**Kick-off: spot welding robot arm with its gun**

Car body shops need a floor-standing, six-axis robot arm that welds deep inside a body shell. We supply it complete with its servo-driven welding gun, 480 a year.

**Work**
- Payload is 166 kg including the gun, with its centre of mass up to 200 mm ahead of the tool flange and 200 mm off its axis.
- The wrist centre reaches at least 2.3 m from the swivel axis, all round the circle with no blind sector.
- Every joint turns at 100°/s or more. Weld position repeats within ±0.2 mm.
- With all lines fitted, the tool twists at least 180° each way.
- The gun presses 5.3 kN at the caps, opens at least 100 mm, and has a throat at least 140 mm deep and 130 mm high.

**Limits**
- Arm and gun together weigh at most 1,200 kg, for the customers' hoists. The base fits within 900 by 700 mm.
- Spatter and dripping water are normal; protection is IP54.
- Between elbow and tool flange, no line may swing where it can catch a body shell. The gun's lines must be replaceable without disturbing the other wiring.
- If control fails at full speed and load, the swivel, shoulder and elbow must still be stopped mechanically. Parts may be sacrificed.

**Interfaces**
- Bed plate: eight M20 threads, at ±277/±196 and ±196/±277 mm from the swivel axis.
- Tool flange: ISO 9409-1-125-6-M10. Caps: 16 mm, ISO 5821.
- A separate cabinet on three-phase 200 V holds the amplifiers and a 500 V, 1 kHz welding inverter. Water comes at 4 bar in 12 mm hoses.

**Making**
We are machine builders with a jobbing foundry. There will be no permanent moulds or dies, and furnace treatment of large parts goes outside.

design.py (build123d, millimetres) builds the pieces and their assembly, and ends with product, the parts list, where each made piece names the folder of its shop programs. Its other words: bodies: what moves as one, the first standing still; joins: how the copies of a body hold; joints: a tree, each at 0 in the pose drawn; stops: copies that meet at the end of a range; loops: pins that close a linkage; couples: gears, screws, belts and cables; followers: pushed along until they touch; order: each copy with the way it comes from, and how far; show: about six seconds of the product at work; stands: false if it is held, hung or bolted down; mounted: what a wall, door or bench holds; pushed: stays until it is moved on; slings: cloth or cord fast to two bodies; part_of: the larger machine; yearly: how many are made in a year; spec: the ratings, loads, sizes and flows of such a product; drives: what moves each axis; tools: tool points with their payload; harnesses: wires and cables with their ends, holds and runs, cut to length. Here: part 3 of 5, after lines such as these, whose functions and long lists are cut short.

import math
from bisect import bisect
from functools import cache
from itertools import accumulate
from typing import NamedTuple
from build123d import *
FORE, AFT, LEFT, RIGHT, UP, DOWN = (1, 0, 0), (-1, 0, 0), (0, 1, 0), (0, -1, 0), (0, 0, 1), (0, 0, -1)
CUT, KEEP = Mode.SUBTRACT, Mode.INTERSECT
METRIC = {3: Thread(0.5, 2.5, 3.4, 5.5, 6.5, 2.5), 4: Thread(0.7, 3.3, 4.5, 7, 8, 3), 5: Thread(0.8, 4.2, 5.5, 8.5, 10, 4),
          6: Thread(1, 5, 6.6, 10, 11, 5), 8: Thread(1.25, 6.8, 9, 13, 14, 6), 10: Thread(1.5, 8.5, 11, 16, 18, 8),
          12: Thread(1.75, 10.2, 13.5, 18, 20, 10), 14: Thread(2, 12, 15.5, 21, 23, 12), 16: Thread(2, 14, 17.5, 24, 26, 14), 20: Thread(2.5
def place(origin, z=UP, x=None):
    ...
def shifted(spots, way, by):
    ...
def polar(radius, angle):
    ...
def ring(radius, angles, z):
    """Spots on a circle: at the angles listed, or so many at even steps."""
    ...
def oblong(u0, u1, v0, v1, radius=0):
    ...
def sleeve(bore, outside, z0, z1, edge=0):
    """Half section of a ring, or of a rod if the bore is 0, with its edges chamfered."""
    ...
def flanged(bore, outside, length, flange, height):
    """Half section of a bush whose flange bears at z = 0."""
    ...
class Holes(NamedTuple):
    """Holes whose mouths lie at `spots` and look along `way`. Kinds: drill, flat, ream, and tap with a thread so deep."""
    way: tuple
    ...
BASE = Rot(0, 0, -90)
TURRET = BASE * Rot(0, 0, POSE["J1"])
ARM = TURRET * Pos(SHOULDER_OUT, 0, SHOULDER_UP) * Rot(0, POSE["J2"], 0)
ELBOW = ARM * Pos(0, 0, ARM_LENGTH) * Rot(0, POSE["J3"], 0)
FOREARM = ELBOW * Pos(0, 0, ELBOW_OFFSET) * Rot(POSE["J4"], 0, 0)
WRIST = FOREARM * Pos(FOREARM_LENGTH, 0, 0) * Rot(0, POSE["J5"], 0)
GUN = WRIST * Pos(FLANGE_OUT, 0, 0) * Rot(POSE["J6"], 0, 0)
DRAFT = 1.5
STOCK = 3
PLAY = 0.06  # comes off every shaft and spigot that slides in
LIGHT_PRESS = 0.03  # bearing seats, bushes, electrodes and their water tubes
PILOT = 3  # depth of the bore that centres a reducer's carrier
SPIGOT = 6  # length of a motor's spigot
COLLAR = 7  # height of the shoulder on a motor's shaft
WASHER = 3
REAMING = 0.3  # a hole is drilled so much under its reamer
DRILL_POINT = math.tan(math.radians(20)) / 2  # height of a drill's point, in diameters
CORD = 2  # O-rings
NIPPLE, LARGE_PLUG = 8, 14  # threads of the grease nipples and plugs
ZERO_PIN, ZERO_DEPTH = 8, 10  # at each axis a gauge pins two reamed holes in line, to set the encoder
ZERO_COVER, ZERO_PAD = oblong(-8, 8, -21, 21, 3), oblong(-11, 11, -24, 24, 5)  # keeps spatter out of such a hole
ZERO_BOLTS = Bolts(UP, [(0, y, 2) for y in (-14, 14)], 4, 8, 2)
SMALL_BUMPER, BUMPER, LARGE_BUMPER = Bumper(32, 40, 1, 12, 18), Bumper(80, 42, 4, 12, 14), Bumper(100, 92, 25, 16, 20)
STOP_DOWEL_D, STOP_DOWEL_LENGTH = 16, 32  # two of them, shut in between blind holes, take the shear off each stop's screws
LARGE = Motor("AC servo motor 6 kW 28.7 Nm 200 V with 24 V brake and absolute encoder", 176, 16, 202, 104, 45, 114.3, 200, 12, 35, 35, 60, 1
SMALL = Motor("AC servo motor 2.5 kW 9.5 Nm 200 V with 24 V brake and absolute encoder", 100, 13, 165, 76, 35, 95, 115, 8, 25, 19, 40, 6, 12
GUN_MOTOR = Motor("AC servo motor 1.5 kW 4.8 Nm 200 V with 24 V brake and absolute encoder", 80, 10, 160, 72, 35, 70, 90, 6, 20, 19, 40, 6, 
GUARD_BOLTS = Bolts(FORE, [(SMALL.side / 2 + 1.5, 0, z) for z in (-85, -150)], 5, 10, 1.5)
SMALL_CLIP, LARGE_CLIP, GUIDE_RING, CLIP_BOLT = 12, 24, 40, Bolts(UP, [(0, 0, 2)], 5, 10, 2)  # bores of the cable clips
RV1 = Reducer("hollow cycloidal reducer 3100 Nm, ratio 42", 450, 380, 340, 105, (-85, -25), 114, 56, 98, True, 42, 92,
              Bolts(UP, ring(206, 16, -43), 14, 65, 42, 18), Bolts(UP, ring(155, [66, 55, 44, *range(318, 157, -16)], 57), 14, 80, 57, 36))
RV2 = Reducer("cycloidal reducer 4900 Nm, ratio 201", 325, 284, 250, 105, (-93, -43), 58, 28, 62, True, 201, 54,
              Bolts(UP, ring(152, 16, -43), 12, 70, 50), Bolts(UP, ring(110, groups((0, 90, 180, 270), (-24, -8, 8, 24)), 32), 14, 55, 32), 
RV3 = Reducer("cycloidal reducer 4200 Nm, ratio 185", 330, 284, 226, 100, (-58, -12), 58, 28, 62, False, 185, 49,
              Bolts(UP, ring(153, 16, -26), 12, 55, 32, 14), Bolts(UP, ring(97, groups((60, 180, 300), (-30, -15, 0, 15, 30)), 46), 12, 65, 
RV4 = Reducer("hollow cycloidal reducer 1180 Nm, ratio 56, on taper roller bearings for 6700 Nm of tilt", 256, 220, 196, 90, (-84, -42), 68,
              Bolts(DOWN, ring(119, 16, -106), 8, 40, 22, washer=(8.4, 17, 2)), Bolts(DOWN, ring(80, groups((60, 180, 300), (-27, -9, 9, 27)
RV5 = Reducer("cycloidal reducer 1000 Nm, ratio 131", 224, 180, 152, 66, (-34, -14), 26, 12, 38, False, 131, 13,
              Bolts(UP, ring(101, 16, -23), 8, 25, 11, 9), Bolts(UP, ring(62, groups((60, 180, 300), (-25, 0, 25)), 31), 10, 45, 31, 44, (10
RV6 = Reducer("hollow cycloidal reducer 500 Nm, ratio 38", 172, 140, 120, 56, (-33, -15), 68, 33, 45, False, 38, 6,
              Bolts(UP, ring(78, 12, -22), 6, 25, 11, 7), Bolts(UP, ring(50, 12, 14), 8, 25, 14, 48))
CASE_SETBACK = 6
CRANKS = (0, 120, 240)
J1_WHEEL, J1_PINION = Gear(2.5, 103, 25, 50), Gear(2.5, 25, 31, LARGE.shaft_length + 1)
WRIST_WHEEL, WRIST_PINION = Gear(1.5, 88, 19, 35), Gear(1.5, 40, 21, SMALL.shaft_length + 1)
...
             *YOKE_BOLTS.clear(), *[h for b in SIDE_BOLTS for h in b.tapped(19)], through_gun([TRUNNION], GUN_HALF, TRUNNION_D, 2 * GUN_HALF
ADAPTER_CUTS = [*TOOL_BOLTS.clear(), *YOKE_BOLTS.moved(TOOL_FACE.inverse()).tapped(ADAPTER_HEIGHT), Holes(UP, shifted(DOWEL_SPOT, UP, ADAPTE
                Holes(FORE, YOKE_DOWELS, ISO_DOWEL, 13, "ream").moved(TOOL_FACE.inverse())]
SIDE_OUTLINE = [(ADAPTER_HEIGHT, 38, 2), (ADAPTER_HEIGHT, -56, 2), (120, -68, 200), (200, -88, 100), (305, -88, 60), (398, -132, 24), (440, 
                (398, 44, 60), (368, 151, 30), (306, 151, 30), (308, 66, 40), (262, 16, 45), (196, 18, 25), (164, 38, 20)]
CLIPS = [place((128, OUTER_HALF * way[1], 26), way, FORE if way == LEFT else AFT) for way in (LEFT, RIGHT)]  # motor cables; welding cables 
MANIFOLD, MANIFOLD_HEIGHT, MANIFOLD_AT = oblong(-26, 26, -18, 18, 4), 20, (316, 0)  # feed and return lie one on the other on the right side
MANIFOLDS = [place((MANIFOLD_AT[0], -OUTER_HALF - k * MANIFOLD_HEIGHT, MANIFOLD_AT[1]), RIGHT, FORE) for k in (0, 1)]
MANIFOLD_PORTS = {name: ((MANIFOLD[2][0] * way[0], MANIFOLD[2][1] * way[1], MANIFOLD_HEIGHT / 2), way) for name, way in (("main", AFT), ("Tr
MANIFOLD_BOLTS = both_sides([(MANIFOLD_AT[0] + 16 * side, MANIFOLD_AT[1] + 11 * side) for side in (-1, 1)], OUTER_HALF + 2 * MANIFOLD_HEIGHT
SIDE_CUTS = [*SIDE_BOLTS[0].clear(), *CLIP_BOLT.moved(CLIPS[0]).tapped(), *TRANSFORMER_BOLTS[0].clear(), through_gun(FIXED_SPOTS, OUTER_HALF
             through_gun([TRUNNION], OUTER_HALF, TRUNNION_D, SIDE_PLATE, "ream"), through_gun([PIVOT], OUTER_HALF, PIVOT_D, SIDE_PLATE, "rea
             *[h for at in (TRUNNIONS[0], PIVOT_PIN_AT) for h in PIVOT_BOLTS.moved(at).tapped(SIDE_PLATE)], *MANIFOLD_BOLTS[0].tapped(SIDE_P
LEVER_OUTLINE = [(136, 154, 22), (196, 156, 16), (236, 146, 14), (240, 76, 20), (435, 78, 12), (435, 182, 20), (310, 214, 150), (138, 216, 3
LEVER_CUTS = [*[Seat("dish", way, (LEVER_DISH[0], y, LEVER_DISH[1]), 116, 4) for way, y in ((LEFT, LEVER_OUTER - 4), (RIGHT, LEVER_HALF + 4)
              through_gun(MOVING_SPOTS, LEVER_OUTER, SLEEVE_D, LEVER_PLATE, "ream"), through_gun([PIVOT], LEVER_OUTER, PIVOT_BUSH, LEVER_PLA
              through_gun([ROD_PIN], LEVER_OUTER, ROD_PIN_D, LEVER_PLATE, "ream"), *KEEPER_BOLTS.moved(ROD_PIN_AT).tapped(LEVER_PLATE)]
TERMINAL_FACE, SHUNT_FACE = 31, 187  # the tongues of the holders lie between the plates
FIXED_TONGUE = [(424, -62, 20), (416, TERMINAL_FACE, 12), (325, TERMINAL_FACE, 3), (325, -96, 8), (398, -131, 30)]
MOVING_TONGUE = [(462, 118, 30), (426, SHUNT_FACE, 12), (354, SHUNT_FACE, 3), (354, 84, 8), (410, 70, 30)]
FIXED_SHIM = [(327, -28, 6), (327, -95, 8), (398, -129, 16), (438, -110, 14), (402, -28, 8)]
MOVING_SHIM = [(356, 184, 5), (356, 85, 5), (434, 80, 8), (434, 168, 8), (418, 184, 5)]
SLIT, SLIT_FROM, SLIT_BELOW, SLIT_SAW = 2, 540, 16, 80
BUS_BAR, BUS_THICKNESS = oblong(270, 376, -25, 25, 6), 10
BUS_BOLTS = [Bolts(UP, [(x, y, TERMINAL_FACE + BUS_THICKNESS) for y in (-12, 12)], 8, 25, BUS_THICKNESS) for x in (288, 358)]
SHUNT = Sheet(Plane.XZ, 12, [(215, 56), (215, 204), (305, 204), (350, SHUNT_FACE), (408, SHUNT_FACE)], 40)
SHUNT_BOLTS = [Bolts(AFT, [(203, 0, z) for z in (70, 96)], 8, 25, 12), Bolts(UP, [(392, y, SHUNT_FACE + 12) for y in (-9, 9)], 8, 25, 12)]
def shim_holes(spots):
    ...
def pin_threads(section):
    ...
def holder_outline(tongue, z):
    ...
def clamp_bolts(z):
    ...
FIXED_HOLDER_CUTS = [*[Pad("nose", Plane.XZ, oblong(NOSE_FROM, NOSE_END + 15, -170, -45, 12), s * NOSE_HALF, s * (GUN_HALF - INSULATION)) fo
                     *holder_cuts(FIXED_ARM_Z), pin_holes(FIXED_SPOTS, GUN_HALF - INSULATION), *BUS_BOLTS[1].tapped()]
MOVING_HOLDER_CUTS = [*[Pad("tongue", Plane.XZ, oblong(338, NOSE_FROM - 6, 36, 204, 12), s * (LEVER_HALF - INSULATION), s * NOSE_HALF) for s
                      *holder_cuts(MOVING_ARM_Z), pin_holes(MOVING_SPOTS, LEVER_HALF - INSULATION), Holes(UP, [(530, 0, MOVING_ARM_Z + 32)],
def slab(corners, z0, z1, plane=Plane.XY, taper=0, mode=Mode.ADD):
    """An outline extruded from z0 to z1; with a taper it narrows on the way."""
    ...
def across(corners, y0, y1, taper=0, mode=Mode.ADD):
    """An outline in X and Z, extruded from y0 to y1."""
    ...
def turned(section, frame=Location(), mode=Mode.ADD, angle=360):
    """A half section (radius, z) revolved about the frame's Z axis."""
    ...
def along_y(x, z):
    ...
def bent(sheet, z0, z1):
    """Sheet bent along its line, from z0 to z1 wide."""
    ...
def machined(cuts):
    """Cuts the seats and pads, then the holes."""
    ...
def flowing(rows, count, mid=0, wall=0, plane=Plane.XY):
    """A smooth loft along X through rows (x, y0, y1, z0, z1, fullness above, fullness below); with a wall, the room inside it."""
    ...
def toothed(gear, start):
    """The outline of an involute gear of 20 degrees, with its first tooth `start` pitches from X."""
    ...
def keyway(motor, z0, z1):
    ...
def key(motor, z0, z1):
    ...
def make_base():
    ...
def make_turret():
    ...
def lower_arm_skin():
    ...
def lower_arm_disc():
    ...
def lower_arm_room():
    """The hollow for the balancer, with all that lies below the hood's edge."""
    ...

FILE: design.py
def make_lower_arm():
    with BuildPart() as arm:
        add(lower_arm_skin())
        add(lower_arm_room(), mode=CUT)
        add(lower_arm_disc())
        machined(ARM_CUTS)
    return arm.part


@cache
def elbow_housing_skin():
    with BuildPart() as skin:
        across(ELBOW_DECK, 0, DECK_SIDE, DRAFT)
        across(DECK_RIB, DECK_RIB_FROM, DECK_SIDE, DRAFT)
        across(ELBOW_NECK, 0, ELBOW_SIDE, DRAFT)
        across(ELBOW_SHOULDER, SHOULDER_FROM, ELBOW_SIDE, DRAFT)
        across(GUSSET, GUSSET_FROM, ELBOW_SIDE, DRAFT)
        for lug in ELBOW_LUGS:
            across(lug, GUSSET_FROM, LUG_TOP, DRAFT)
        turned(sleeve(0, 172, -230, 0), J4_MOTOR, CUT)  # room for the J4 motor's screws
        turned(J3_ROOM, J3_OUT, CUT)
        turned(J3_BARREL, J3_OUT)
        turned(J4_BARREL, J4_IN)
        across(ELBOW_BOX, 0, ELBOW_BOX_FACE - STOCK, DRAFT)
        across(ELBOW_BOX_BACK, 0, 29, 20)
        slab(ZERO_PAD, -16, 0, Plane(ELBOW_ZERO), 2 * DRAFT)
        for side in (-54, 54):
            across(PINION_COWL, 0, side, 1)
        turned([(0, 30), (21, 30, 6), (24, LUG_TOP + 2), (0, LUG_TOP + 2)], along_y(*LIFTING_EYE), CUT)
    return skin.part


@cache
def elbow_housing_room():
    with BuildPart() as room:
        turned(J4_ROOM, J4_IN)
        across(ELBOW_BOX_ROOM, -110, 14, DRAFT)
        across(NECK_ROOM, -130, 56, 1)
        across(DECK_ROOM, -130, 14)
    return room.part


def make_elbow_housing():
    with BuildPart() as housing:
        add(elbow_housing_skin())
        add(elbow_housing_room(), mode=CUT)
        machined(ELBOW_CUTS)
    return housing.part


@cache
def forearm_skin():
    with BuildPart() as skin:
        flowing(FOREARM_ROWS, 30)
        turned([(0, 5.5), (128, STOCK), (128, -22, 2), (0, -25)], J4_FLANGE)
        slab(oblong(-10, 10, -16, 16, 5), -14, 0, Plane(J4_DRAIN), 2 * DRAFT)
        slab(ZERO_PAD, -22, 0, Plane(FOREARM_ZERO), 2 * DRAFT)
        turned(NOSE, J5_IN)
        across(BELT_CASE, -120, BELT_FACE - STOCK)
    return skin.part


@cache
def forearm_room():
    with BuildPart() as room:
        flowing(FOREARM_ROWS, 28, wall=FOREARM_WALL)
        slab(FOREARM_ROOM, -200, 200, mode=KEEP)
        turned([(93, -20), (130, -20), (130, -75), (96, -75)], J4_FLANGE, CUT)  # the wall under the relief
        for front, half in ((-22, 200), (16, 9)):
            slab(oblong(-46, front, 8.5, 20.5, 5), -half, half, Plane(FOREARM_TIE), mode=CUT)
        across(MOTOR_WINDOW, -85, 120)
        slab(POCKET, -150, 150)
        turned(sleeve(0, 45, -38, 32), J4_FLANGE)
        turned(sleeve(0, RV5.body - 2 * STOCK, 1 - RV5.height, 0), J5_IN)
        turned(sleeve(0, SMALL.spigot - 2 * STOCK, -10, 40), J5_MOTOR)
        across(BELT_ROOM, BELT_FLOOR, BELT_FACE - 20)
    return room.part


def make_forearm():
    with BuildPart() as forearm:
        add(forearm_skin())
        add(forearm_room(), mode=CUT)
        turned(sleeve(FLANGE_NECK, 280, FLANGE_BACK - RELIEF_WIDTH, FLANGE_BACK), J4_OUT, CUT)
        machined(FOREARM_CUTS)
    return forearm.part


@cache
def wrist_body_skin():
    with BuildPart() as skin:
        flowing(WRIST_ROWS, 12)
        turned(WRIST_DISC, J5_OUT)
        turned(J6_BARREL, J6_IN)
        for side in (-54, 54):
            slab(MOTOR_BLOCK, 0, side, taper=1)
    return skin.part


@cache
def wrist_body_room():
    with BuildPart() as room:
        turned(J6_ROOM, J6_IN)
        turned(TROUGH, place((0, 0, 0), FORE, LEFT))
    return room.part


def make_wrist_body():
    with BuildPart() as wrist:
        add(wrist_body_skin())
        add(wrist_body_room(), mode=CUT)
        machined(WRIST_CUTS)
    return wrist.part


# ---------------------------------------------------------------- gears, tubes, pins and milled pieces of the arm

def turned_piece(section, cuts=()):
    with BuildPart() as piece:
        turned(section)
        machined(cuts)
    return piece.part


def centre_wheel(gear, tube, bearing, bolts):
    with BuildPart() as wheel:
        extrude(toothed(gear, 0.5), 60, dir=UP)
        turned(wheel_section(gear, tube, bearing), mode=KEEP)
        machined(bolts.clear())
    return wheel.part


def pinion(gear, motor):
    with BuildPart() as piece:
        extrude(toothed(gear, 0), 60, dir=UP, both=True)
        turned(pinion_section(gear, motor), mode=KEEP)
        keyway(motor, 0, gear.z1)  # DIN 6885
    return piece.part


def make_j1_wheel():
    return centre_wheel(J1_WHEEL, J1_TUBE, J1_BEARING, J1_WHEEL_BOLTS)


def make_wrist_wheel():
    return centre_wheel(WRIST_WHEEL, WRIST_TUBE, WRIST_BEARING, WRIST_WHEEL_BOLTS)


def make_j1_pinion():
    return pinion(J1_PINION, LARGE)


def make_wrist_pinion():
    return pinion(WRIST_PINION, SMALL)


def make_j1_tube():
    return turned_piece(J1_TUBE_SECTION)


def make_j4_tube():
    return turned_piece(J4_TUBE_SECTION)


def make_j6_tube():
    return turned_piece(J6_TUBE_SECTION)


def make_idler_eccentric():
    return turned_piece(IDLER_SECTION, IDLER_CUTS)


def make_lower_balancer_pin():
    return turned_piece(LOWER_PIN_SECTION, PIN_BOLTS.clear())


def make_upper_balancer_pin():
    return turned_piece(UPPER_PIN_SECTION, PIN_BOLTS.clear())


def make_upper_eye_spacer():
    return turned_piece(UPPER_SPACER)


def make_lower_eye_spacer():
    return turned_piece(LOWER_SPACER)


def make_tool_flange():
    return turned_piece(FLANGE_SECTION, FLANGE_CUTS)

def make_balancer_eye():
    with BuildPart() as eye:
        slab(EYE_OUTLINE, -LOWER_EYE_WIDTH / 2, LOWER_EYE_WIDTH / 2)
        machined(EYE_CUTS)
        turned(EYE_GROOVE, mode=CUT)
    return eye.part


def make_swivel_dog():
    with BuildPart() as dog:
        slab(DOG, DOG_FROM, DOG_TO, Plane.YZ)
        machined([*DOG_BOLTS.clear(), dowel_holes(UP, DOG_DOWELS)])
    return dog.part


def make_stop_guide():
    with BuildPart() as guide:
        slab(GUIDE, 0, GUIDE_HEIGHT)
        machined(GUIDE_CUTS)
    return guide.part


def make_stop_slide():
    with BuildPart() as slide:
        slab(slide_outline(SLIDE_LIP, SLIDE_TOE), 0, SLIDE_FOOT)
        slab(slide_outline(corner=SLIDE_CORNER), SLIDE_FOOT, SLIDE_HEIGHT)
        machined(SLIDE_THREADS)
    return slide.part


def make_crush_tube():
    with BuildPart() as tube:
        for wall, mode in ((0, Mode.ADD), (CRUSH_WALL, CUT)):
            half = CRUSH_SIDE / 2 - wall
            slab(oblong(-half, half, -half, half, CRUSH_CORNER - wall), 0, CRUSH_LENGTH, Plane.YZ, mode=mode)
        machined(CRUSH_CUTS)
    return tube.part


def make_small_bumper():
    with BuildPart() as bumper:
        turned(SMALL_BUMPER_SECTION)
        turned(sleeve(STUD_RELIEF, SMALL_BUMPER.d, -STUD_RELIEF_WIDTH, 0), mode=CUT)
    return bumper.part


def make_stop_block():
    with BuildPart() as block:
        slab(STOP_OUTLINE, 0, STOP_HEIGHT)
        machined(STOP_CUTS)
    return block.part


# ---------------------------------------------------------------- sheet metal

def make_battery_cover():
    with BuildPart() as cover:
        bent(BATTERY_COVER, -122, 122)
        machined([h for b in BATTERY_COVER_BOLTS for h in b.clear()])
    return cover.part


def make_connector_lid():
    with BuildPart() as lid:
        slab(oblong(-408, -316, -280, 280, 8), CONNECTOR_BOX_TOP, CONNECTOR_BOX_TOP + LID_BOLTS.grip)
        machined(LID_BOLTS.clear())
    return lid.part


def make_connector_panel():
    with BuildPart() as panel:
        slab(PANEL, PANEL_FACE - PANEL_THICKNESS, PANEL_FACE, Plane.YZ)
        for size, at in zip(SOCKET_SIZES, SOCKETS):
            slab(oblong(7 - size / 2, size / 2 - 7, -18, 18, 3), 1, -PANEL_THICKNESS - 1, Plane(at), mode=CUT)
        machined([*PANEL_BOLTS.clear(), *[h for b in SOCKET_BOLTS for h in b.tapped()], *[Holes(UP, [(0, 0, 0)], UNION_THREAD + 0.5, PANEL_THICKNESS + 1).moved(at) for at in UNIONS]])
    return panel.part


def make_floor_plate():
    return turned_piece(sleeve(0, FLOOR_PLATE_D, FLOOR_RECESS - FLOOR_BOLTS.grip, FLOOR_RECESS), [*FLOOR_BOLTS.clear(), WEEP_HOLES])


def make_harness_tongue():
    with BuildPart() as tongue:
        bent(TONGUE, -14, 14)
        machined(TONGUE_BOLTS.clear())
    return tongue.part


def make_strain_relief():
    with BuildPart() as relief:
        bent(RELIEF, -36, -12)
        machined(RELIEF_BOLTS.clear())
    return relief.part


def make_cable_post():
    with BuildPart() as post:
        bent(CABLE_POST, -36, 36)
        for side in (-1, 1):
            across([(side * 36, 560), (side * 40, 560), (side * 40, POST_TIE + 30), (side * 12, POST_TIE + 30), (side * 12, POST_TIE - 25, 10)], 20, 40, mode=CUT)
        machined(POST_BOLTS.clear())
    return post.part


def make_cable_bracket():
    with BuildPart() as bracket:
        bent(CABLE_BRACKET, -BRACKET_LENGTH / 2, BRACKET_LENGTH / 2)
        for x in (-50, 50):
            for z in (BUNDLE_UP - 12, BUNDLE_UP + 12):
                across(oblong(x - 7, x + 7, z - 2.5, z + 2.5, 2), 20, 30, mode=CUT)  # slots for cable ties
        machined(BRACKET_BOLTS.clear())
    return bracket.part


def make_elbow_hood():
    with BuildPart() as hood:
        bent(ELBOW_HOOD, HOOD_FROM, HOOD_TO)
        machined([*HOOD_BOLTS.clear(), *HOOD_THREADS])
    return hood.part


def make_plug_plate():
    with BuildPart() as plate:
        bent(PLUG_PLATE, 12, 272)
        across(oblong(0, CABLE_ARM_X + 22, HOOD_TOP - 10, HOOD_TOP + 18, 4), -50, 40, mode=CUT)  # clears the cable arm
        machined([*HOOD_BOLTS.clear(), *[Holes(UP, [(0, 0, 0)], d + 0.5, PLUG_PLATE.thickness).moved(COUPLING_AT[name]) for name, (_, _, d) in COUPLINGS.items()]])
    return plate.part


def make_cable_arm():
    with BuildPart() as arm:
        bent(CABLE_ARM, CABLE_ARM_X - 18, CABLE_ARM_X + 18)
        slab(oblong(CABLE_ARM_X - 7, CABLE_ARM_X + 7, WRIST_TIE_Y + 12, WRIST_TIE_Y + 22, 3), HOOD_TOP, HOOD_TOP + CABLE_ARM.thickness, mode=CUT)  # slot for a cable tie
        machined(CABLE_ARM_BOLTS.clear())
    return arm.part


def make_elbow_cover():
    with BuildPart() as cover:
        across(ELBOW_BOX, ELBOW_BOX_FACE, ELBOW_BOX_FACE - ELBOW_COVER_BOLTS.grip)
        machined(ELBOW_COVER_BOLTS.clear())
    return cover.part


def make_belt_cover():
    with BuildPart() as cover:
        across(BELT_CASE, BELT_FACE, BELT_FACE - BELT_COVER_BOLTS.grip)
        machined(BELT_COVER_BOLTS.clear())
    return cover.part


def make_j5_motor_guard():
    with BuildPart() as guard:
        bent(J5_GUARD, J5_MOTOR_Z - 100, J5_MOTOR_Z + 75)
        across(oblong(J5_MOTOR_X - 130, J5_MOTOR_X - 20, J5_MOTOR_Z - 115, J5_MOTOR_Z - 75, 6), 75, 90, mode=CUT)  # leaves an apron under the motor
        for edge, z0, z1 in ((28, -115, -50), (58, 48, 90)):  # clears the forearm and the cables
            slab(oblong(-70, edge, J5_MOTOR_Z + z0, J5_MOTOR_Z + z1, 6), J5_MOTOR_X + 45, J5_MOTOR_X + 60, Plane.YZ, mode=CUT)
        machined(J5_GUARD_BOLTS.clear())
    return guard.part


def make_j6_motor_guard():
    with BuildPart() as guard:
        bent(J6_GUARD, -100, 90)
        machined(J6_GUARD_BOLTS.clear())
    return guard.part


def make_zero_cover():
    with BuildPart() as cover:
        slab(ZERO_COVER, 0, ZERO_BOLTS.grip)
        machined(ZERO_BOLTS.clear())
    return cover.part


def make_encoder_board():
    with BuildPart() as board:
        slab(oblong(-BOARD_SIZE[0] / 2, BOARD_SIZE[0] / 2, -BOARD_SIZE[1] / 2, BOARD_SIZE[1] / 2), 0, BOARD_THICKNESS)
        machined([Holes(UP, BOARD_BOLTS.spots, 3.2, BOARD_THICKNESS)])
    return board.part


# ---------------------------------------------------------------- gun

def make_gun_adapter():
    return turned_piece(ADAPTER_SECTION, ADAPTER_CUTS)


def make_gun_yoke():
    with BuildPart() as yoke:
        slab(YOKE, -YOKE_FOOT_HALF, YOKE_FOOT_HALF)
        machined(YOKE_CUTS)
    return yoke.part


def make_left_side_plate():
    with BuildPart() as plate:
        across(SIDE_OUTLINE, GUN_HALF, OUTER_HALF)
        machined(SIDE_CUTS)
    return plate.part


def make_right_side_plate():
    with BuildPart() as plate:
        mirror(make_left_side_plate(), Plane.XZ)
    return plate.part


def make_lever_plate():
    with BuildPart() as plate:
        across(LEVER_OUTLINE, LEVER_HALF, LEVER_OUTER)
        machined(LEVER_CUTS)
    return plate.part


def holder(tongue, z, half, cuts):
    with BuildPart() as piece:
        across(holder_outline(tongue, z), -half, half)
        machined(cuts)
        across(oblong(SLIT_FROM - SLIT_SAW / 2, NOSE_END + SLIT_SAW, z - SLIT_BELOW - SLIT_SAW, z - SLIT_BELOW, SLIT_SAW / 2), -SLIT / 2, SLIT / 2, mode=CUT)
    return piece.part


def make_fixed_holder():
    return holder(FIXED_TONGUE, FIXED_ARM_Z, GUN_HALF - INSULATION, FIXED_HOLDER_CUTS)


def make_moving_holder():
    return holder(MOVING_TONGUE, MOVING_ARM_Z, NOSE_HALF, MOVING_HOLDER_CUTS)


def shim(outline, spots):
    with BuildPart() as piece:
        across(outline, 0, INSULATION)
        machined([shim_holes(spots)])
    return piece.part


def make_fixed_shim():
    return shim(FIXED_SHIM, FIXED_SPOTS)


def make_moving_shim():
    return shim(MOVING_SHIM, MOVING_SPOTS)


def make_insulating_bush():
    return turned_piece(FIXED_SLEEVE)


def make_jaw_bush():
    return turned_piece(MOVING_SLEEVE)


def make_fixed_holder_pin():
    return turned_piece(FIXED_PIN, pin_threads(FIXED_PIN))


def make_moving_holder_pin():
    return turned_piece(MOVING_PIN, pin_threads(MOVING_PIN))


def make_trunnion_pin():
    return turned_piece(TRUNNION_SECTION, PIVOT_BOLTS.clear())


def make_rod_pin():
    return turned_piece(ROD_PIN_SECTION, KEEPER_BOLTS.clear())


def make_pivot_pin():
    return turned_piece(PIVOT_PIN_SECTION, PIVOT_BOLTS.clear())


def make_gun_arm():
    with BuildPart() as arm:
        turned(GUN_ARM_SECTION)
        machined(GUN_ARM_CUTS)
        for hole, d in ((GUN_ARM_CUTS[0], METRIC[20].tap_drill), (GUN_ARM_CUTS[2], SHANK_PLUG - REAMING)):  # the drills' points
            turned([(0, -hole.depth), (d / 2, -hole.depth), (0, -hole.depth - DRILL_POINT * d)], place(hole.spots[0], hole.way), CUT)
    return arm.part


def make_electrode_shank():
    return turned_piece(SHANK_SECTION)


def make_bus_bar():
    with BuildPart() as bar:
        slab(BUS_BAR, TERMINAL_FACE, TERMINAL_FACE + BUS_THICKNESS)
        machined([h for b in BUS_BOLTS for h in b.clear()])
    return bar.part


# ---------------------------------------------------------------- bought units

def hexagon(across_flats):
    return [polar(across_flats / math.sqrt(3), a) for a in range(0, 360, 60)]


def plain_threads(holes):
    machined([h._replace(kind="drill", depth=h.thread) for h in holes])


@cache
def make_screw(d, length):
    with BuildPart() as screw:
        turned([(0, -length), (d / 2, -length), (d / 2, 0), (METRIC[d].head / 2, 0), (METRIC[d].head / 2, 0.9 * d), (METRIC[d].head / 2 - 0.1 * d, d), (0, d)])
        slab(hexagon(METRIC[d].key), d / 2, d, mode=CUT)
    return screw.part


def make_anchor_screw():
    """It goes on into the cell's bed plate, but is drawn only as far as the floor"""
    return make_screw(ANCHOR_BOLTS.d, ANCHOR_BOLTS.spots[0][2] + WASHER)


def make_ring(bore, outside, width):
    return turned_piece(sleeve(bore, outside, 0, width))


def make_inner_ring(bore, outside, width):
    return make_ring(bore, bore + 0.3 * (outside - bore), width)


def make_outer_ring(bore, outside, width):
    return make_ring(bore + 0.3 * (outside - bore) + PLAY, outside, width)


def make_lip_seal(bore, outside, width):
    """Its lip is drawn as free, a little into the shaft."""
    r, big = bore / 2, outside / 2
    lip = r - min(0.8, 0.11 * (big - r))
    return turned_piece([(r + 1, 0), (big, 0), (big, width), (big - 1.5, width), (big - 1.5, 1.5), (r + 2.5, 1.5), (r + 2, width), (lip, width), (r, width - 1.5)])


def make_o_ring(bore):
    """As it lies in its groove, pressed by 15% in a bore of this size."""
    with BuildPart() as seal:
        Torus(bore / 2 - 0.35 * CORD, CORD / 2)
    return seal.part


def o_ring_groove(bore, z):
    turned(sleeve(bore - 1.7 * CORD, bore + 1, z - 0.65 * CORD, z + 0.65 * CORD), mode=CUT)


def make_pivot_bush():
    return turned_piece(flanged(PIVOT_D, PIVOT_BUSH + LIGHT_PRESS, LEVER_PLATE, 40, GUN_HALF - LEVER_OUTER - 0.2))


def make_dry_bush(bore, outside, width):
    return turned_piece(sleeve(bore, outside + LIGHT_PRESS, -width, 0, 0.3))


def make_guide_bush(section):
    with BuildPart() as bush:
        turned(section)
        slab(oblong(0, J1_TUBE, -BUSH_SPLIT / 2, BUSH_SPLIT / 2), -2 * MOUTH_HALF, 2 * MOUTH_HALF, mode=CUT)
    return bush.part


def make_grease_plug(d):
    with BuildPart() as plug:
        turned(sleeve(0, d, -d, 0))
        slab(hexagon(d / 2), -d / 2, 0, mode=CUT)
    return plug.part


def make_grease_nipple():
    with BuildPart() as nipple:
        turned([(0, -6), (NIPPLE / 2, -6), (NIPPLE / 2, 4), (2.2, 6), (3.25, 9), (2, 12), (0, 12)])
        slab(hexagon(10), 0, 4)
    return nipple.part


def make_bumper(bumper):
    r, big = bumper.thread / 2, bumper.d / 2
    return turned_piece([(0, -bumper.stud), (r, -bumper.stud), (r, 0), (big, 0), (big - 1, bumper.height, bumper.edge), (0, bumper.height)])


def make_ear_cap():
    return turned_piece([(0, -12), (ZERO_PIN / 2, -12, 1), (ZERO_PIN / 2, 0), (16, 0), (15, 10, 4), (0, 10)])


def make_circlip():
    low, r = EYE_BEARING[2] / 2, CIRCLIP_GROOVE / 2
    with BuildPart() as clip:
        turned(sleeve(EYE_SHOULDER, CIRCLIP_GROOVE, low, low + CIRCLIP))
        slab(oblong(0, r, -5, 5), low, low + CIRCLIP, mode=CUT)
        machined([Holes(UP, ring(r - 2.8, (-13, 13), low + CIRCLIP), 2.5, CIRCLIP)])
    return clip.part


def motor_threads(motor):
    return [h for turn in (0, -90, 180) for h in GUARD_BOLTS.moved(Rot(0, 0, turn)).tapped()] if motor is SMALL else []


def make_stator(motor):
    half, bore, wall = motor.side / 2, 0.52 * motor.side, 5
    with BuildPart() as stator:
        slab(oblong(-half, half, -half, half, 0.08 * motor.side), 0, -motor.body)
        notch = motor.pitch_circle / math.sqrt(8) - METRIC[motor.screw].head / 2 - 4
        for turn in range(0, 360, 90):
            slab(oblong(notch, half + 20, notch, half + 20, 0.1 * motor.side), -motor.flange, -motor.body, Plane(Rot(0, 0, turn)), mode=CUT)
        turned(sleeve(0, motor.spigot - PLAY, -1, SPIGOT, 0.5))
        o_ring_groove(motor.spigot, SPIGOT / 2)
        turned(sleeve(0, motor.cap, -motor.body - motor.cap_length, 6 - motor.body, 4))
        for (x, y, z), d in ((motor.power_socket, motor.plug + 5), (motor.signal_socket, 16)):
            across(oblong(-d / 2 - 3, d / 2 + 3, z - d / 2 - 3, z + d / 2 + 3, 3), y - 26, y - 13)
            turned(sleeve(0, d, y - 14, y), along_y(x, z))
        turned(sleeve(0, motor.shaft + 6 + PLAY, -motor.body - 5, SPIGOT), mode=CUT)
        turned(sleeve(0, bore, 50 - motor.body, -22), mode=CUT)
        turned(sleeve(0, 0.74 * motor.side, wall - motor.body, 38 - motor.body), mode=CUT)
        turned(sleeve(0, motor.cap - 2 * wall, wall - motor.body - motor.cap_length, -motor.body), mode=CUT)
        machined(motor.bolts.clear())
        plain_threads(motor_threads(motor))
    return stator.part


def make_rotor(motor):
    with BuildPart() as rotor:
        turned(sleeve(0, motor.shaft + 6, -motor.body - 14, COLLAR))
        turned(sleeve(0, motor.shaft - 0.02, 0, motor.shaft_length, 0.5))
        turned(sleeve(0, 0.52 * motor.side - 2, 50.2 - motor.body, -22.2))
        key(motor, COLLAR + 3, motor.shaft_length - 2)
        plain_threads(motor.end_bolt.tapped())
    return rotor.part


def make_brake(motor):
    return turned_piece(sleeve(motor.shaft + 7, 0.72 * motor.side, 8 - motor.body, 38 - motor.body, 1))


def make_encoder(motor):
    return turned_piece(sleeve(motor.shaft + 7, motor.cap - 16, -motor.body - 20, -motor.body, 1))


def make_end_washer(motor, outside):
    return turned_piece(sleeve(METRIC[motor.end_screw].clearance, outside, motor.shaft_length + 1, motor.shaft_length + 1 + WASHER))


def make_pulley(hub_from, shaft_end=Pos(), flanges=()):
    r = PULLEY_D / 2
    with BuildPart() as pulley:
        turned(sleeve(SMALL.shaft, PULLEY_D, PULLEY_FROM, PULLEY_TO))
        with Locations(*ring(r - 0.4, PULLEY_TEETH, (PULLEY_FROM + PULLEY_TO) / 2)):
            Cylinder(1.6, PULLEY_TO - PULLEY_FROM, mode=CUT)
        for z in flanges:
            turned(sleeve(40, PULLEY_D + 6, z, z + 2))
        turned(sleeve(SMALL.shaft, 34, hub_from, PULLEY_FROM + 1))
        turned(sleeve(0, SMALL_WASHER + 4, SMALL.shaft_length + 1, PULLEY_TO), shaft_end, CUT)
        keyway(SMALL, 0, PULLEY_TO)
    return pulley.part


def make_belt():
    """Its teeth are left out"""
    with BuildPart() as belt:
        for back, mode in ((BELT_BACK, Mode.ADD), (0, CUT)):
            r = PULLEY_D / 2 + back
            low, far = -r * math.tan(math.radians(45 + BELT_DIP / 2)), BELT_CENTRES + r
            dip = (belt_dip(r), BELT_CENTRES / 2, IDLER[1] / 2 + BELT_BACK - back)
            slab([(r, -r, r), (r, far, r), (low, far, r), dip, (low, -r, r)], -BELT_WIDTH / 2, BELT_WIDTH / 2, mode=mode)
    return belt.part


THROW = 1  # of the cranks; the discs' lobes and the spur teeth are left out


def posts(rv, z0, z1, margin=0, mode=Mode.ADD):
    inner, outer = rv.bore / 2 + 0.04 * rv.carrier + 2, 0.445 * rv.carrier - 1
    for a in CRANKS:
        turned(oblong(inner - margin, outer + margin, z0, z1), Rot(0, 0, a + 27 - 1.5 * margin), mode, 66 + 3 * margin)


def grease_ways(rv, offset=0):
    machined([Holes(UP, shifted(ring(rv.grease_ways, CRANKS, rv.height), LEFT, offset), round(0.04 * rv.carrier), 2 * rv.height)])


def make_reducer_case(rv):
    (low, high), pin = rv.band, 0.011 * rv.carrier
    with BuildPart() as case:
        turned(sleeve(rv.race, rv.body - PLAY, -rv.height, -CASE_SETBACK, 0.5))
        turned(sleeve(rv.body - 2, rv.outer, *rv.flange))
        turned(sleeve(rv.carrier + 3, rv.race + 1, low, high))
        with Locations(*ring(rv.carrier / 2 + 1.5, 40, (low + high) / 2)):
            Cylinder(pin, high - low)
        o_ring_groove(rv.body, 3 - rv.height)
        if rv.shielded:  # a shield over the back, with windows for the grease and for screws
            back, rim = -rv.height - 0.3, rv.race / 2 + 1
            turned([(rv.sun - 4, back), (rv.sun - 4, back - 1.5), (rim + 4, back - 1.5), (rim + 4, back + 1), (rim, back + 1), (rim, back)])
            for a in CRANKS:
                turned(oblong(0.3 * rv.carrier, 0.48 * rv.carrier, back - 2, back), Rot(0, 0, a + 8), CUT, 104)
        if rv.case_bolts.way == DOWN:
            plain_threads(rv.case_bolts.tapped())
        else:
            machined(rv.case_bolts.clear())
        if rv.case_bolts.way == UP and rv.case_bolts.sink:
            half = METRIC[rv.case_bolts.d].counterbore / 2
            x, y, z = rv.case_bolts.spots[0]
            scallop = slab(oblong(math.hypot(x, y), rv.outer, -half, half), z, rv.flange[1], mode=Mode.PRIVATE)
            with Locations(*[Rot(0, 0, math.degrees(math.atan2(y, x))) for x, y, z in rv.case_bolts.spots]):
                add(scallop, mode=CUT)
    return case.part


def make_reducer_carrier(rv):
    low, high = rv.band
    with BuildPart() as carrier:
        turned(sleeve(rv.bore, rv.carrier - PLAY, high + 0.1, 0, 0.5))
        turned(sleeve(rv.bore, rv.carrier - PLAY, -rv.height, low - 0.1))
        posts(rv, low - 1, high + 1)
        for z0, z1 in rv.bearings if rv.raceway else ():
            turned(sleeve(rv.carrier - 2 * rv.raceway - PLAY, rv.race, z0 - PLAY, z1 + PLAY), mode=CUT)
        with Locations(*ring(rv.crank, CRANKS, -rv.height / 2)):
            Cylinder(0.03 * rv.carrier, rv.height, mode=CUT)
        with Locations(*ring(rv.crank, CRANKS, sum(rv.gears) / 2)):
            Cylinder(rv.crank - rv.sun + 1, rv.gears[1] - rv.gears[0] + 2, mode=CUT)
        grease_ways(rv)
        if rv.carrier_bolts.way == DOWN:
            machined(rv.carrier_bolts.clear())
        else:
            plain_threads(rv.carrier_bolts.tapped())
    return carrier.part


def make_reducer_disc(rv):
    """The upper disc; the lower one is the same, turned over about X."""
    half = (rv.band[1] - rv.band[0]) / 2
    with BuildPart() as plate:
        turned(sleeve(rv.bore + 2 * THROW, 0.978 * rv.carrier + 2.6 - 2 * THROW, 0.3, half - 0.6), Pos(0, THROW, 0))
        posts(rv, 0, half, THROW + 0.5, CUT)
        with Locations(*shifted(ring(rv.crank, CRANKS, 0), LEFT, THROW)):
            Cylinder(0.055 * rv.carrier, 2 * half, mode=CUT)
        grease_ways(rv, THROW)
    return plate.part


def make_reducer_crank(rv):
    (low, high), middle = rv.band, sum(rv.band) / 2
    with BuildPart() as crank:
        turned(sleeve(0, 0.06 * rv.carrier - PLAY, 1 - rv.height, -1))
        turned(sleeve(0, 2 * (rv.crank - rv.sun) - 0.4, *rv.gears))
        turned(sleeve(0, 0.11 * rv.carrier - PLAY, middle, high - 0.6), Pos(0, THROW, 0))
        turned(sleeve(0, 0.11 * rv.carrier - PLAY, low + 0.6, middle), Pos(0, -THROW, 0))
    return crank.part


def make_hollow_input(rv, tube, gear, bolts):
    """Seen from the reducer's geared side: a sleeve round the cable tube, with the flange and spigot for the centre wheel."""
    with BuildPart() as shaft:
        turned(sleeve(tube + 2, 2 * rv.sun, 4 - rv.height, gear.z0))
        turned(sleeve(tube + 2, rv.bore - PLAY, 1 - rv.height, 12 - rv.height))
        turned(sleeve(tube + 2, 2 * math.hypot(*bolts.spots[0][:2]) + 2.5 * bolts.d, 5, gear.z0))
        turned(sleeve(tube + 2, tube + 2 * WHEEL_PILOT - 0.02, 5, gear.z0 + PILOT - 0.5))
        plain_threads(bolts.tapped())
    return shaft.part


def make_large_input(length):
    with BuildPart() as gear:
        turned(sleeve(LARGE.shaft, 2 * RV2.sun, COLLAR, length, 0.5))
        turned(sleeve(0, LARGE_WASHER + 2, LARGE.shaft_length + 1, length), mode=CUT)
        keyway(LARGE, 0, LARGE.shaft_length + 1)
    return gear.part


def make_pulley_key():
    with BuildPart() as piece:
        slab(oblong(SMALL.key_top - SMALL.key, SMALL.key_top, -SMALL.key / 2, SMALL.key / 2), PULLEY_FROM + 1, PULLEY_FROM + 21)
    return piece.part

def make_j5_input():
    journal, seat, end = J5_BEARING[0] / 2, SMALL.shaft / 2 - 0.01, SMALL.shaft_length + J5_SHAFT_END.position.Z
    with BuildPart() as shaft:
        turned([(0, -56), ((RV5.bore - PLAY) / 2, -56), ((RV5.bore - PLAY) / 2, -46), (RV5.sun, -46), (RV5.sun, 4.5), (journal + 2.5, 4.5), (journal + 2.5, 6), (journal, 6),
                (journal, PULLEY_FROM), (seat, PULLEY_FROM), (seat, end), (0, end)])
        add(make_pulley_key(), mode=CUT)
        plain_threads(SMALL.end_bolt.moved(J5_SHAFT_END).tapped())
    return shaft.part


def make_balancer_cylinder():
    r = CYLINDER_D / 2
    with BuildPart() as cylinder:
        turned([(0, 80), (20, 80), (r, CYLINDER_FROM + 20), (r, CYLINDER_TO, 3), ((ROD_D + PLAY) / 2, CYLINDER_TO), ((ROD_D + PLAY) / 2, 470), (CYLINDER_BORE / 2, 470),
                (CYLINDER_BORE / 2, 200), (0, 200)])
        across([(-44, -44, 43), (44, -44, 43), (44, 20, 40), (26, 112), (-26, 112), (-44, 20, 40)], -UPPER_EYE_WIDTH / 2, UPPER_EYE_WIDTH / 2)
        for bore in (sleeve(0, EYE_SHOULDER, -30, 30), sleeve(0, EYE_BEARING[1], -EYE_BEARING[2] / 2, 30), EYE_GROOVE):
            turned(bore, along_y(0, 0), CUT)
    return cylinder.part


def make_balancer_rod():
    end, neck, stub = BALANCER_LENGTH - EYE_SOCKET, BALANCER_LENGTH - EYE_NECK, (ROD_STUB - PLAY) / 2
    return turned_piece([(0, 425), (CYLINDER_BORE / 2 - PLAY, 425), (CYLINDER_BORE / 2 - PLAY, 465), (ROD_D / 2, 465), (ROD_D / 2, neck), (stub, neck), (stub, end - 1), (stub - 1, end), (0, end)])


def make_drive_case():
    half = GUN_MOTOR.side / 2
    with BuildPart() as case:
        slab(oblong(-DRIVE_HALF, DRIVE_HALF, -32, 32, 6), DRIVE_BACK + 14, 52)
        slab(oblong(-half, half, -half, half, 6), DRIVE_BACK, DRIVE_BACK + 16)
        turned([(0, DRIVE_BACK), (GUN_MOTOR.spigot / 2, DRIVE_BACK), (GUN_MOTOR.spigot / 2, DRIVE_BACK + 7), (16.03, DRIVE_BACK + 7), (16.03, -79.1), (23, -79.1), (23, -71.9),
                (13, -71.9), (13, -66), (18.03, -66), (18.03, 38), (16.03, 38), (16.03, 52), (0, 52)], mode=CUT)
        machined([Holes(way, [(DRIVE_HALF * way[0], 0, 0)], *TRUNNION_BUSH[1:]) for way in (FORE, AFT)])
        plain_threads(GUN_MOTOR.bolts.moved(Pos(0, 0, DRIVE_BACK)).tapped())
    return case.part


def make_drive_screw():
    with BuildPart() as screw:
        turned([(GUN_MOTOR.shaft / 2, DRIVE_BACK + 8), (16, DRIVE_BACK + 8), (16, -79), (22, -79), (22, -72), (10, -72), (10, 48), (0, 48), (0, -81), (GUN_MOTOR.shaft / 2, -81)])
        keyway(GUN_MOTOR, DRIVE_BACK, -81)
    return screw.part


def make_drive_rod():
    with BuildPart() as rod:
        turned([(10.05, -12), (18, -12), (18, 30), (16, 30), (16, DRIVE_LENGTH - 10), (0, DRIVE_LENGTH - 10), (0, 110), (10.05, 110)])
        turned(sleeve(0, 38, 0.2 - LEVER_HALF, LEVER_HALF - 0.2, 1), place((0, 0, DRIVE_LENGTH), FORE))
        turned(sleeve(0, ROD_BUSH[1], -LEVER_HALF, LEVER_HALF), place((0, 0, DRIVE_LENGTH), FORE), CUT)
    return rod.part


TRANSFORMER_THREADS = [h for b in (*TRANSFORMER_BOLTS, BUS_BOLTS[0], SHUNT_BOLTS[0]) for h in b.tapped()]
TRANSFORMER_SOCKET, TRANSFORMER_PORTS = (215, -22, -96), [(280, y, -112) for y in (28, -4)]


def make_transformer():
    with BuildPart() as transformer:
        across(oblong(180, 314, -86, 14, 6), -GUN_HALF, GUN_HALF)
        across(oblong(215, 234, 10, 110), -18, 18)  # terminal for the shunt
        across(oblong(272, 304, 10, TERMINAL_FACE), -25, 25)  # terminal for the bus bar
        across(oblong(192, 264, -184, -76, 12), 14, GUN_HALF)  # box of the primary's terminals
        for (x, y, z), d in ((TRANSFORMER_SOCKET, 46), *[(port, 13) for port in TRANSFORMER_PORTS]):
            turned(sleeve(0, d, z, -80), Pos(x, y))
        machined([Holes(DOWN, TRANSFORMER_PORTS, 6, 46), Holes(LEFT, [(TRANSFORMER_PORTS[0][0], 33, -68)], 8, 42)])  # water way
        plain_threads(TRANSFORMER_THREADS)
    return transformer.part


def make_shunt():
    with BuildPart() as shunt:
        bent(SHUNT, -18, 18)
        machined([h for b in SHUNT_BOLTS for h in b.clear()])
    return shunt.part


WATER_PORTS = [(0, 15, z) for z in (-8, -22)]
WATER_TUBE, WATER_BORE, WATER_TUBE_END, CAP_TUBE = 7, 6, 224, 5


def make_water_head():
    with BuildPart() as head:
        slab(oblong(-10.5, 10.5, -15, 15, 4), -30, 0)
        turned(sleeve(0, 20, 0, 20))
        turned(sleeve(0, WATER_TUBE, 20, WATER_TUBE_END))
        machined([Holes(LEFT, WATER_PORTS[1:], BRANCH_BORE, 18), Holes(UP, [(0, 0, WATER_TUBE_END)], WATER_BORE, WATER_TUBE_END + 26)])  # in, along the tube
        machined([Holes(LEFT, WATER_PORTS[:1], BRANCH_BORE, 11), Holes(UP, ring(6.2, (66, 114), 20), 4, 30)])  # out, from round the tube
    return head.part


def make_water_elbow():
    """Is pressed on the water head's tube, and turns the water up the shank."""
    turn = SHANK_AT.position.Z
    with BuildPart() as elbow:
        turned(sleeve(0, 10, WATER_TUBE_END - 8, turn + 4))
        turned(sleeve(0, WATER_TUBE - LIGHT_PRESS, WATER_TUBE_END - 8, WATER_TUBE_END), mode=CUT)
        turned(sleeve(0, WATER_BORE, WATER_TUBE_END, turn + 2), mode=CUT)
        machined([Holes(FORE, [(5, 0, turn)], CAP_TUBE - LIGHT_PRESS, 3.5)])
    return elbow.part


def make_cap_tube():
    """From the elbow to 2 short of the cap's floor."""
    return turned_piece(sleeve(CAP_TUBE - 1, CAP_TUBE, 1.5 - SHANK_AT.position.X, SHANK_LENGTH + 8))


def make_water_manifold():
    with BuildPart() as manifold:
        slab(MANIFOLD, 0, MANIFOLD_HEIGHT)
        for name, (at, way) in MANIFOLD_PORTS.items():
            machined([Holes(way, [at], MAIN_BORE if name == "main" else BRANCH_BORE, math.hypot(*at[:2]) + 4)])
        machined(MANIFOLD_BOLTS[1].moved(MANIFOLDS[1].inverse()).clear())
    return manifold.part


def clip_centre(bore):
    return 0, -7 - bore / 2, 2 + bore / 2


def make_cable_clip(bore):
    with BuildPart() as clip:
        slab(oblong(-6, 6, clip_centre(bore)[1], 6), 0, 2)
        turned(sleeve(bore, bore + 3, -6, 6), place(clip_centre(bore), FORE))
        machined(CLIP_BOLT.clear())
    return clip.part


def make_panel_socket(size):
    half = size / 2
    with BuildPart() as socket:
        slab(oblong(-half - 11, half + 11, -28, 28, 5), 14, 26)  # the two locking levers
        slab(oblong(-half - 6, half + 6, -24, 24, 2), 14, 26, mode=CUT)
        slab(oblong(26 - half, half - 26, -28, 28), 14, 26, mode=CUT)
        for x in (19 - half, half - 19):
            turned(sleeve(0, 8, -29, 29), along_y(x, 20))
        slab(oblong(-half - 5, half + 5, -21.5, 21.5, 4), 0, 4)
        slab(oblong(5 - half, half - 5, -20, 20, 4), 4, 28)
        slab(oblong(8 - half, half - 8, -17, 17, 3), -6, 0)
        slab(oblong(9 - half, half - 9, -16, 16, 3), 14, 28, mode=CUT)
        machined(socket_bolts(size).clear())
    return socket.part


def make_bulkhead(d, bore=0):
    with BuildPart() as bulkhead:
        slab(hexagon(LOCK_NUTS[d]), 0, 6)
        turned(sleeve(bore, d, -BULKHEAD_HALF, BULKHEAD_HALF))
        machined([Holes(UP, [(0, 0, 6)], bore, 6)] if bore else [])
    return bulkhead.part


def make_lock_nut(d):
    with BuildPart() as nut:
        slab(hexagon(LOCK_NUTS[d]), -PANEL_THICKNESS - 6, -PANEL_THICKNESS)
        turned(sleeve(0, d, -BULKHEAD_HALF, 0), mode=CUT)
    return nut.part


def make_battery():
    with BuildPart() as battery:
        slab(oblong(-28, 28, -40, 40, 4), 0, 3)
        slab(oblong(-28, 28, -27, 27, 6), 3, 22)
        machined(BATTERY_BOLTS.clear())
    return battery.part


def make_board_spacer():
    with BuildPart() as spacer:
        slab(hexagon(5.5), 0, SPACER)
        turned(sleeve(0, 3, -SPACER_STUDS.length, 0))
        turned(sleeve(0, 3, SPACER - 6, SPACER), mode=CUT)
    return spacer.part


# ---------------------------------------------------------------- screws: name -> body and bolt groups in the product's frame

MOTORS = {"J1": (LARGE, TURRET * J1_MOTOR, "turret"), "J2": (LARGE, TURRET * J2_MOTOR, "turret"), "J3": (LARGE, ELBOW * J3_MOTOR, "elbow"),
          "J4": (SMALL, ELBOW * J4_MOTOR, "elbow"), "J5": (SMALL, FOREARM * J5_MOTOR, "forearm"), "J6": (SMALL, WRIST * J6_MOTOR, "wrist"),
          "Gun": (GUN_MOTOR, GUN * GUN_MOTOR_AT, "gun drive")}
# reducer, place, body of the case, body of the carrier
REDUCERS = {"J1": (RV1, TURRET * J1_OUT, "base", "turret"), "J2": (RV2, TURRET * J2_IN, "lower arm", "turret"), "J3": (RV3, ARM * J3_IN, "elbow", "lower arm"),
            "J4": (RV4, ELBOW * J4_IN, "forearm", "elbow"), "J5": (RV5, WRIST * J5_OUT, "forearm", "wrist"), "J6": (RV6, GUN * J6_OUT, "wrist", "gun")}
CASES = {"J1": BASE * J1_IN, "J2": ARM * J2_OUT, "J3": ELBOW * J3_OUT, "J4": FOREARM * J4_OUT, "J5": FOREARM * J5_IN, "J6": WRIST * J6_IN}
WHEELS = {"J1": TURRET * J1_OUT, "J4": ELBOW * J4_IN, "J6": WRIST * J6_GEAR_SIDE}


def bolted(body, frames, bolts):
    frames, bolts = (v if isinstance(v, list) else [v] for v in (frames, bolts))
    return body, [b.moved(frame) for frame in frames for b in bolts]


SCREWS = {
    **{f"{j} case screw": bolted(body, CASES[j], rv.case_bolts) for j, (rv, _, body, _) in REDUCERS.items()},
    **{f"{j} carrier screw": bolted(body, at, rv.carrier_bolts) for j, (rv, at, _, body) in REDUCERS.items()},
    **{f"{j} motor screw": bolted(body, at, motor.bolts) for j, (motor, at, body) in MOTORS.items()},
    **{f"{j} end screw": bolted(f"{j} rotor", MOTORS[j][1], MOTORS[j][0].end_bolt) for j in REDUCERS},
    **{f"{j} wheel screw": bolted(f"{j} input", at, J1_WHEEL_BOLTS if j == "J1" else WRIST_WHEEL_BOLTS) for j, at in WHEELS.items()},
    "Pulley screw": bolted("J5 input", FOREARM * J5_SHAFT * J5_SHAFT_END, SMALL.end_bolt),
    "Idler screw": bolted("forearm", FOREARM * IDLER_AT, IDLER_BOLT),
    "Relief screw": bolted("base", BASE, RELIEF_BOLTS),
    "Earth screw": bolted("base", BASE, EARTH_BOLT),
    "Battery cover screw": bolted("base", BASE, BATTERY_COVER_BOLTS),
    "Lid screw": bolted("base", BASE, LID_BOLTS),
    "Panel screw": bolted("base", BASE, PANEL_BOLTS),
    "Socket screw": bolted("base", BASE, SOCKET_BOLTS),
    "Tongue screw": bolted("base", BASE, TONGUE_BOLTS),
    "Floor screw": bolted("base", BASE, FLOOR_BOLTS),
    "Guide screw": bolted("base", BASE * GUIDE_AT, GUIDE_BOLTS),
    "Crush tube screw": bolted("stop slide", [BASE * GUIDE_AT * at for at in CRUSH_TUBES], CRUSH_BOLT),
    "J3 stop screw": bolted("lower arm", ARM * J3_STOP, STOP_BOLTS),
    "Board screw": bolted("base", BASE * BOARD_AT, BOARD_BOLTS),
    "Battery screw": bolted("base", BASE * BATTERY_AT, BATTERY_BOLTS),
    "Dog screw": bolted("turret", TURRET, DOG_BOLTS),
    "Post screw": bolted("turret", TURRET, POST_BOLTS),
    "Turret bracket screw": bolted("turret", TURRET * TURRET_BRACKET, BRACKET_BOLTS),
    "Lower pin screw": bolted("turret", TURRET * LOWER_PIN_AT, PIN_BOLTS),
    "Upper pin screw": bolted("lower arm", ARM * UPPER_PIN_AT, PIN_BOLTS),
    "Bracket screw": bolted("lower arm", [ARM * at for at in ARM_BRACKETS], BRACKET_BOLTS),
    "Eye screw": bolted("balancer rod", EYE_AT, EYE_BOLT),
    "Elbow cover screw": bolted("elbow", ELBOW, ELBOW_COVER_BOLTS),
    "Hood screw": bolted("elbow", ELBOW, HOOD_BOLTS),
    "Cable arm screw": bolted("elbow", ELBOW, CABLE_ARM_BOLTS),
    "Belt cover screw": bolted("forearm", FOREARM, BELT_COVER_BOLTS),
    "J5 guard screw": bolted("forearm", FOREARM, J5_GUARD_BOLTS),
    "J6 guard screw": bolted("wrist", WRIST, J6_GUARD_BOLTS),
    "Tool screw": bolted("gun", GUN * TOOL_FACE, TOOL_BOLTS),
    "Yoke screw": bolted("gun", GUN, YOKE_BOLTS),
    "Side plate screw": bolted("gun", GUN, SIDE_BOLTS),
    "Transformer screw": bolted("gun", GUN, TRANSFORMER_BOLTS),
    "Fixed holder screw": bolted("gun", GUN, FIXED_BOLTS),
    "Moving holder screw": bolted("jaw", GUN, MOVING_BOLTS),
    "Fixed clamp screw": bolted("gun", GUN, clamp_bolts(FIXED_ARM_Z)),
    "Moving clamp screw": bolted("jaw", GUN, clamp_bolts(MOVING_ARM_Z)),
    "Trunnion screw": bolted("gun", [GUN * at for at in TRUNNIONS], PIVOT_BOLTS),
    "Pivot screw": bolted("gun", GUN * PIVOT_PIN_AT, PIVOT_BOLTS),
    "Rod pin screw": bolted("jaw", GUN * ROD_PIN_AT, KEEPER_BOLTS),
    "Clip screw": bolted("gun", [GUN * at for at in CLIPS], CLIP_BOLT),
    "J4 clip screw": bolted("elbow", ELBOW * J4_CLIP, CLIP_BOLT),
    "Motor clip screw": bolted("forearm", [FOREARM * RING_AT, FOREARM * J5_CLIP], CLIP_BOLT),
    "J6 clip screw": bolted("wrist", WRIST * J6_CLIP, CLIP_BOLT),
    "Elbow zero screw": bolted("elbow", ELBOW * ELBOW_ZERO, ZERO_BOLTS),
    "Forearm zero screw": bolted("forearm", FOREARM * FOREARM_ZERO, ZERO_BOLTS),
    "Bus bar screw": bolted("gun", GUN, BUS_BOLTS),
    "Manifold screw": bolted("gun", GUN, MANIFOLD_BOLTS[1]),
    "Terminal screw": bolted("gun", GUN, SHUNT_BOLTS[0]),
    "Shunt screw": bolted("jaw", GUN, SHUNT_BOLTS[1]),
}
NIPPLES = [TURRET * TURRET_NIPPLE, *[ARM * at for at in ARM_NIPPLES], ELBOW * ELBOW_NIPPLE, FOREARM * FOREARM_NIPPLE, WRIST * WRIST_NIPPLE, EYE_AT * EYE_NIPPLE]
# Opened while greasing: each lies across its reducer from the nipple, as the large plug of J2 does
DRAINS = [BASE * J1_DRAIN, ELBOW * J3_DRAIN, FOREARM * J4_DRAIN, WRIST * J5_DRAIN, GUN * J6_OUT * J6_DRAIN]
WATER_UNIONS = [*[BASE * at for at in UNIONS], *[ELBOW * COUPLING_AT[name] for name in ("feed", "return")]]
J3_BUMPERS = [ARM * J3_STOP * at for at in BESIDE_STOP]  # down and up
DOWELS = [frame * Pos(spot) * Pos(0, 0, -STOP_DOWEL_LENGTH / 2) for frame, spots in ((BASE * GUIDE_AT, GUIDE_DOWELS), (TURRET, DOG_DOWELS), (ARM * J3_STOP, STOP_DOWELS)) for spot in spots]


def heads(bolts):
    return [place(spot, b.way) for b in bolts for spot in b.spots]


def screws(name):
    bolts = SCREWS[name][1]
    return [at * make_screw(bolts[0].d, bolts[0].length) for at in heads(bolts)]


def each(places, piece):
    return [at * piece for at in places]


def washers(name):
    bolts = SCREWS[name][1]
    return each([at * Pos(0, 0, -bolts[0].washer[2]) for at in heads(bolts)], make_ring(*bolts[0].washer))


def motor_places(motor):
    return [at for kind, at, _ in MOTORS.values() if kind is motor]


def bulkhead_places(d):
    return [ELBOW * COUPLING_AT[name] for name, (_, _, size) in COUPLINGS.items() if size == d]


def discs(joint):
    rv, at = REDUCERS[joint][:2]
    return each([at * Pos(0, 0, sum(rv.band) / 2) * Rot(turn, 0, 0) for turn in (0, 180)], make_reducer_disc(rv))


def cranks(joint):
    rv, at = REDUCERS[joint][:2]
    return each([at * Pos(spot) for spot in ring(rv.crank, CRANKS, 0)], make_reducer_crank(rv))


def main_bearings(joint):
    rv = REDUCERS[joint][0]
    return [CASES[joint] * Pos(0, 0, z0) * make_ring(rv.carrier - 2 * rv.raceway, rv.race, z1 - z0) for z0, z1 in rv.bearings]


def main_seal(joint):
    rv = REDUCERS[joint][0]
    return CASES[joint] * place((0, 0, -CASE_SETBACK - 0.5), DOWN) * make_lip_seal(rv.carrier - PLAY, rv.race, round(0.06 * rv.height))


def case_o_ring(joint):
    rv = REDUCERS[joint][0]
    return CASES[joint] * Pos(0, 0, 3 - rv.height) * make_o_ring(rv.body)


def above_wheel(joints, gear, by):
    return [WHEELS[j] * Pos(0, 0, gear.z1 + WHEEL_SHOULDER + by) for j in joints]


def tube_seals(joints, gear, bearing, seal):
    """Their backs lie on the floors of their seats, and their lips look toward the grease."""
    return each([at * Rot(180, 0, 0) for at in above_wheel(joints, gear, bearing[2] + 1 + seal[2])], make_lip_seal(*seal))


if __name__ == "__main__":
    large, small, hollow = motor_places(LARGE), motor_places(SMALL), ("J4", "J6")
    eyes = [BALANCER * along_y(0, z) * Pos(0, 0, -EYE_BEARING[2] / 2) for z in (0, BALANCER_LENGTH)]
    gun_arms = [GUN * at for at in GUN_ARMS]
    assembly = Compound(children=[
        BASE * make_base(),  # Base-1
        TURRET * make_turret(),  # Turret-1
        ARM * make_lower_arm(),  # Lower arm-1
        ELBOW * make_elbow_housing(),  # Elbow housing-1
        FOREARM * make_forearm(),  # Forearm-1
        WRIST * make_wrist_body(),  # Wrist body-1
        GUN * J6_OUT * make_tool_flange(),  # Tool flange-1
        CASES["J1"] * make_reducer_case(RV1),  # J1 reducer case-1
        REDUCERS["J1"][1] * make_reducer_carrier(RV1),  # J1 carrier-1
        *discs("J1"),  # J1 cycloid disc
        *cranks("J1"),  # J1 crank
        *main_bearings("J1"),  # J1 main bearing
        main_seal("J1"),  # J1 main seal-1
        case_o_ring("J1"),  # J1 case O-ring-1
        CASES["J2"] * make_reducer_case(RV2),  # J2 reducer case-1
        REDUCERS["J2"][1] * make_reducer_carrier(RV2),  # J2 carrier-1
        *discs("J2"),  # J2 cycloid disc
        *cranks("J2"),  # J2 crank
        *main_bearings("J2"),  # J2 main bearing
        main_seal("J2"),  # J2 main seal-1
        case_o_ring("J2"),  # J2 case O-ring-1
        CASES["J3"] * make_reducer_case(RV3),  # J3 reducer case-1
        REDUCERS["J3"][1] * make_reducer_carrier(RV3),  # J3 carrier-1
        *discs("J3"),  # J3 cycloid disc
        *cranks("J3"),  # J3 crank
        *main_bearings("J3"),  # J3 main bearing
        main_seal("J3"),  # J3 main seal-1
        case_o_ring("J3"),  # J3 case O-ring-1
        CASES["J4"] * make_reducer_case(RV4),  # J4 reducer case-1
        REDUCERS["J4"][1] * make_reducer_carrier(RV4),  # J4 carrier-1
        *discs("J4"),  # J4 cycloid disc
        *cranks("J4"),  # J4 crank
        *main_bearings("J4"),  # J4 main bearing
        main_seal("J4"),  # J4 main seal-1
        case_o_ring("J4"),  # J4 case O-ring-1
        CASES["J5"] * make_reducer_case(RV5),  # J5 reducer case-1
        REDUCERS["J5"][1] * make_reducer_carrier(RV5),  # J5 carrier-1
        *discs("J5"),  # J5 cycloid disc
        *cranks("J5"),  # J5 crank
        *main_bearings("J5"),  # J5 main bearing
        main_seal("J5"),  # J5 main seal-1
        case_o_ring("J5"),  # J5 case O-ring-1
        CASES["J6"] * make_reducer_case(RV6),  # J6 reducer case-1
        REDUCERS["J6"][1] * make_reducer_carrier(RV6),  # J6 carrier-1
        *discs("J6"),  # J6 cycloid disc
        *cranks("J6"),  # J6 crank
        *main_bearings("J6"),  # J6 main bearing
        main_seal("J6"),  # J6 main seal-1
        case_o_ring("J6"),  # J6 case O-ring-1
        WHEELS["J1"] * make_hollow_input(RV1, J1_TUBE, J1_WHEEL, J1_WHEEL_BOLTS),  # J1 input gear-1
        large[1] * make_large_input(RV2.carrier_bolts.grip + RV2.height - 1),  # J2 input gear-1
        large[2] * make_large_input(LARGE.shaft_length + 4),  # J3 input gear-1
        WHEELS["J4"] * make_hollow_input(RV4, WRIST_TUBE, WRIST_WHEEL, WRIST_WHEEL_BOLTS),  # J4 input gear-1
        FOREARM * J5_SHAFT * make_j5_input(),  # J5 input gear-1
        WHEELS["J6"] * make_hollow_input(RV6, WRIST_TUBE, WRIST_WHEEL, WRIST_WHEEL_BOLTS),  # J6 input gear-1
        *each(large, make_stator(LARGE)),  # Large motor stator
        *each(large, make_rotor(LARGE)),  # Large motor rotor
        *each(large, make_brake(LARGE)),  # Large motor brake
        *each(large, make_encoder(LARGE)),  # Large motor encoder
        *each([at * Pos(0, 0, SPIGOT / 2) for at in large], make_o_ring(LARGE.spigot)),  # Large motor O-ring
        *each(large, make_end_washer(LARGE, LARGE_WASHER)),  # Large end washer
        *each(small, make_stator(SMALL)),  # Small motor stator
        *each(small, make_rotor(SMALL)),  # Small motor rotor
        *each(small, make_brake(SMALL)),  # Small motor brake
        *each(small, make_encoder(SMALL)),  # Small motor encoder
        *each([at * Pos(0, 0, SPIGOT / 2) for at in small], make_o_ring(SMALL.spigot)),  # Small motor O-ring
        *each([*small, FOREARM * J5_SHAFT * J5_SHAFT_END], make_end_washer(SMALL, SMALL_WASHER)),  # Small end washer
        GUN * GUN_MOTOR_AT * make_stator(GUN_MOTOR),  # Gun motor stator-1
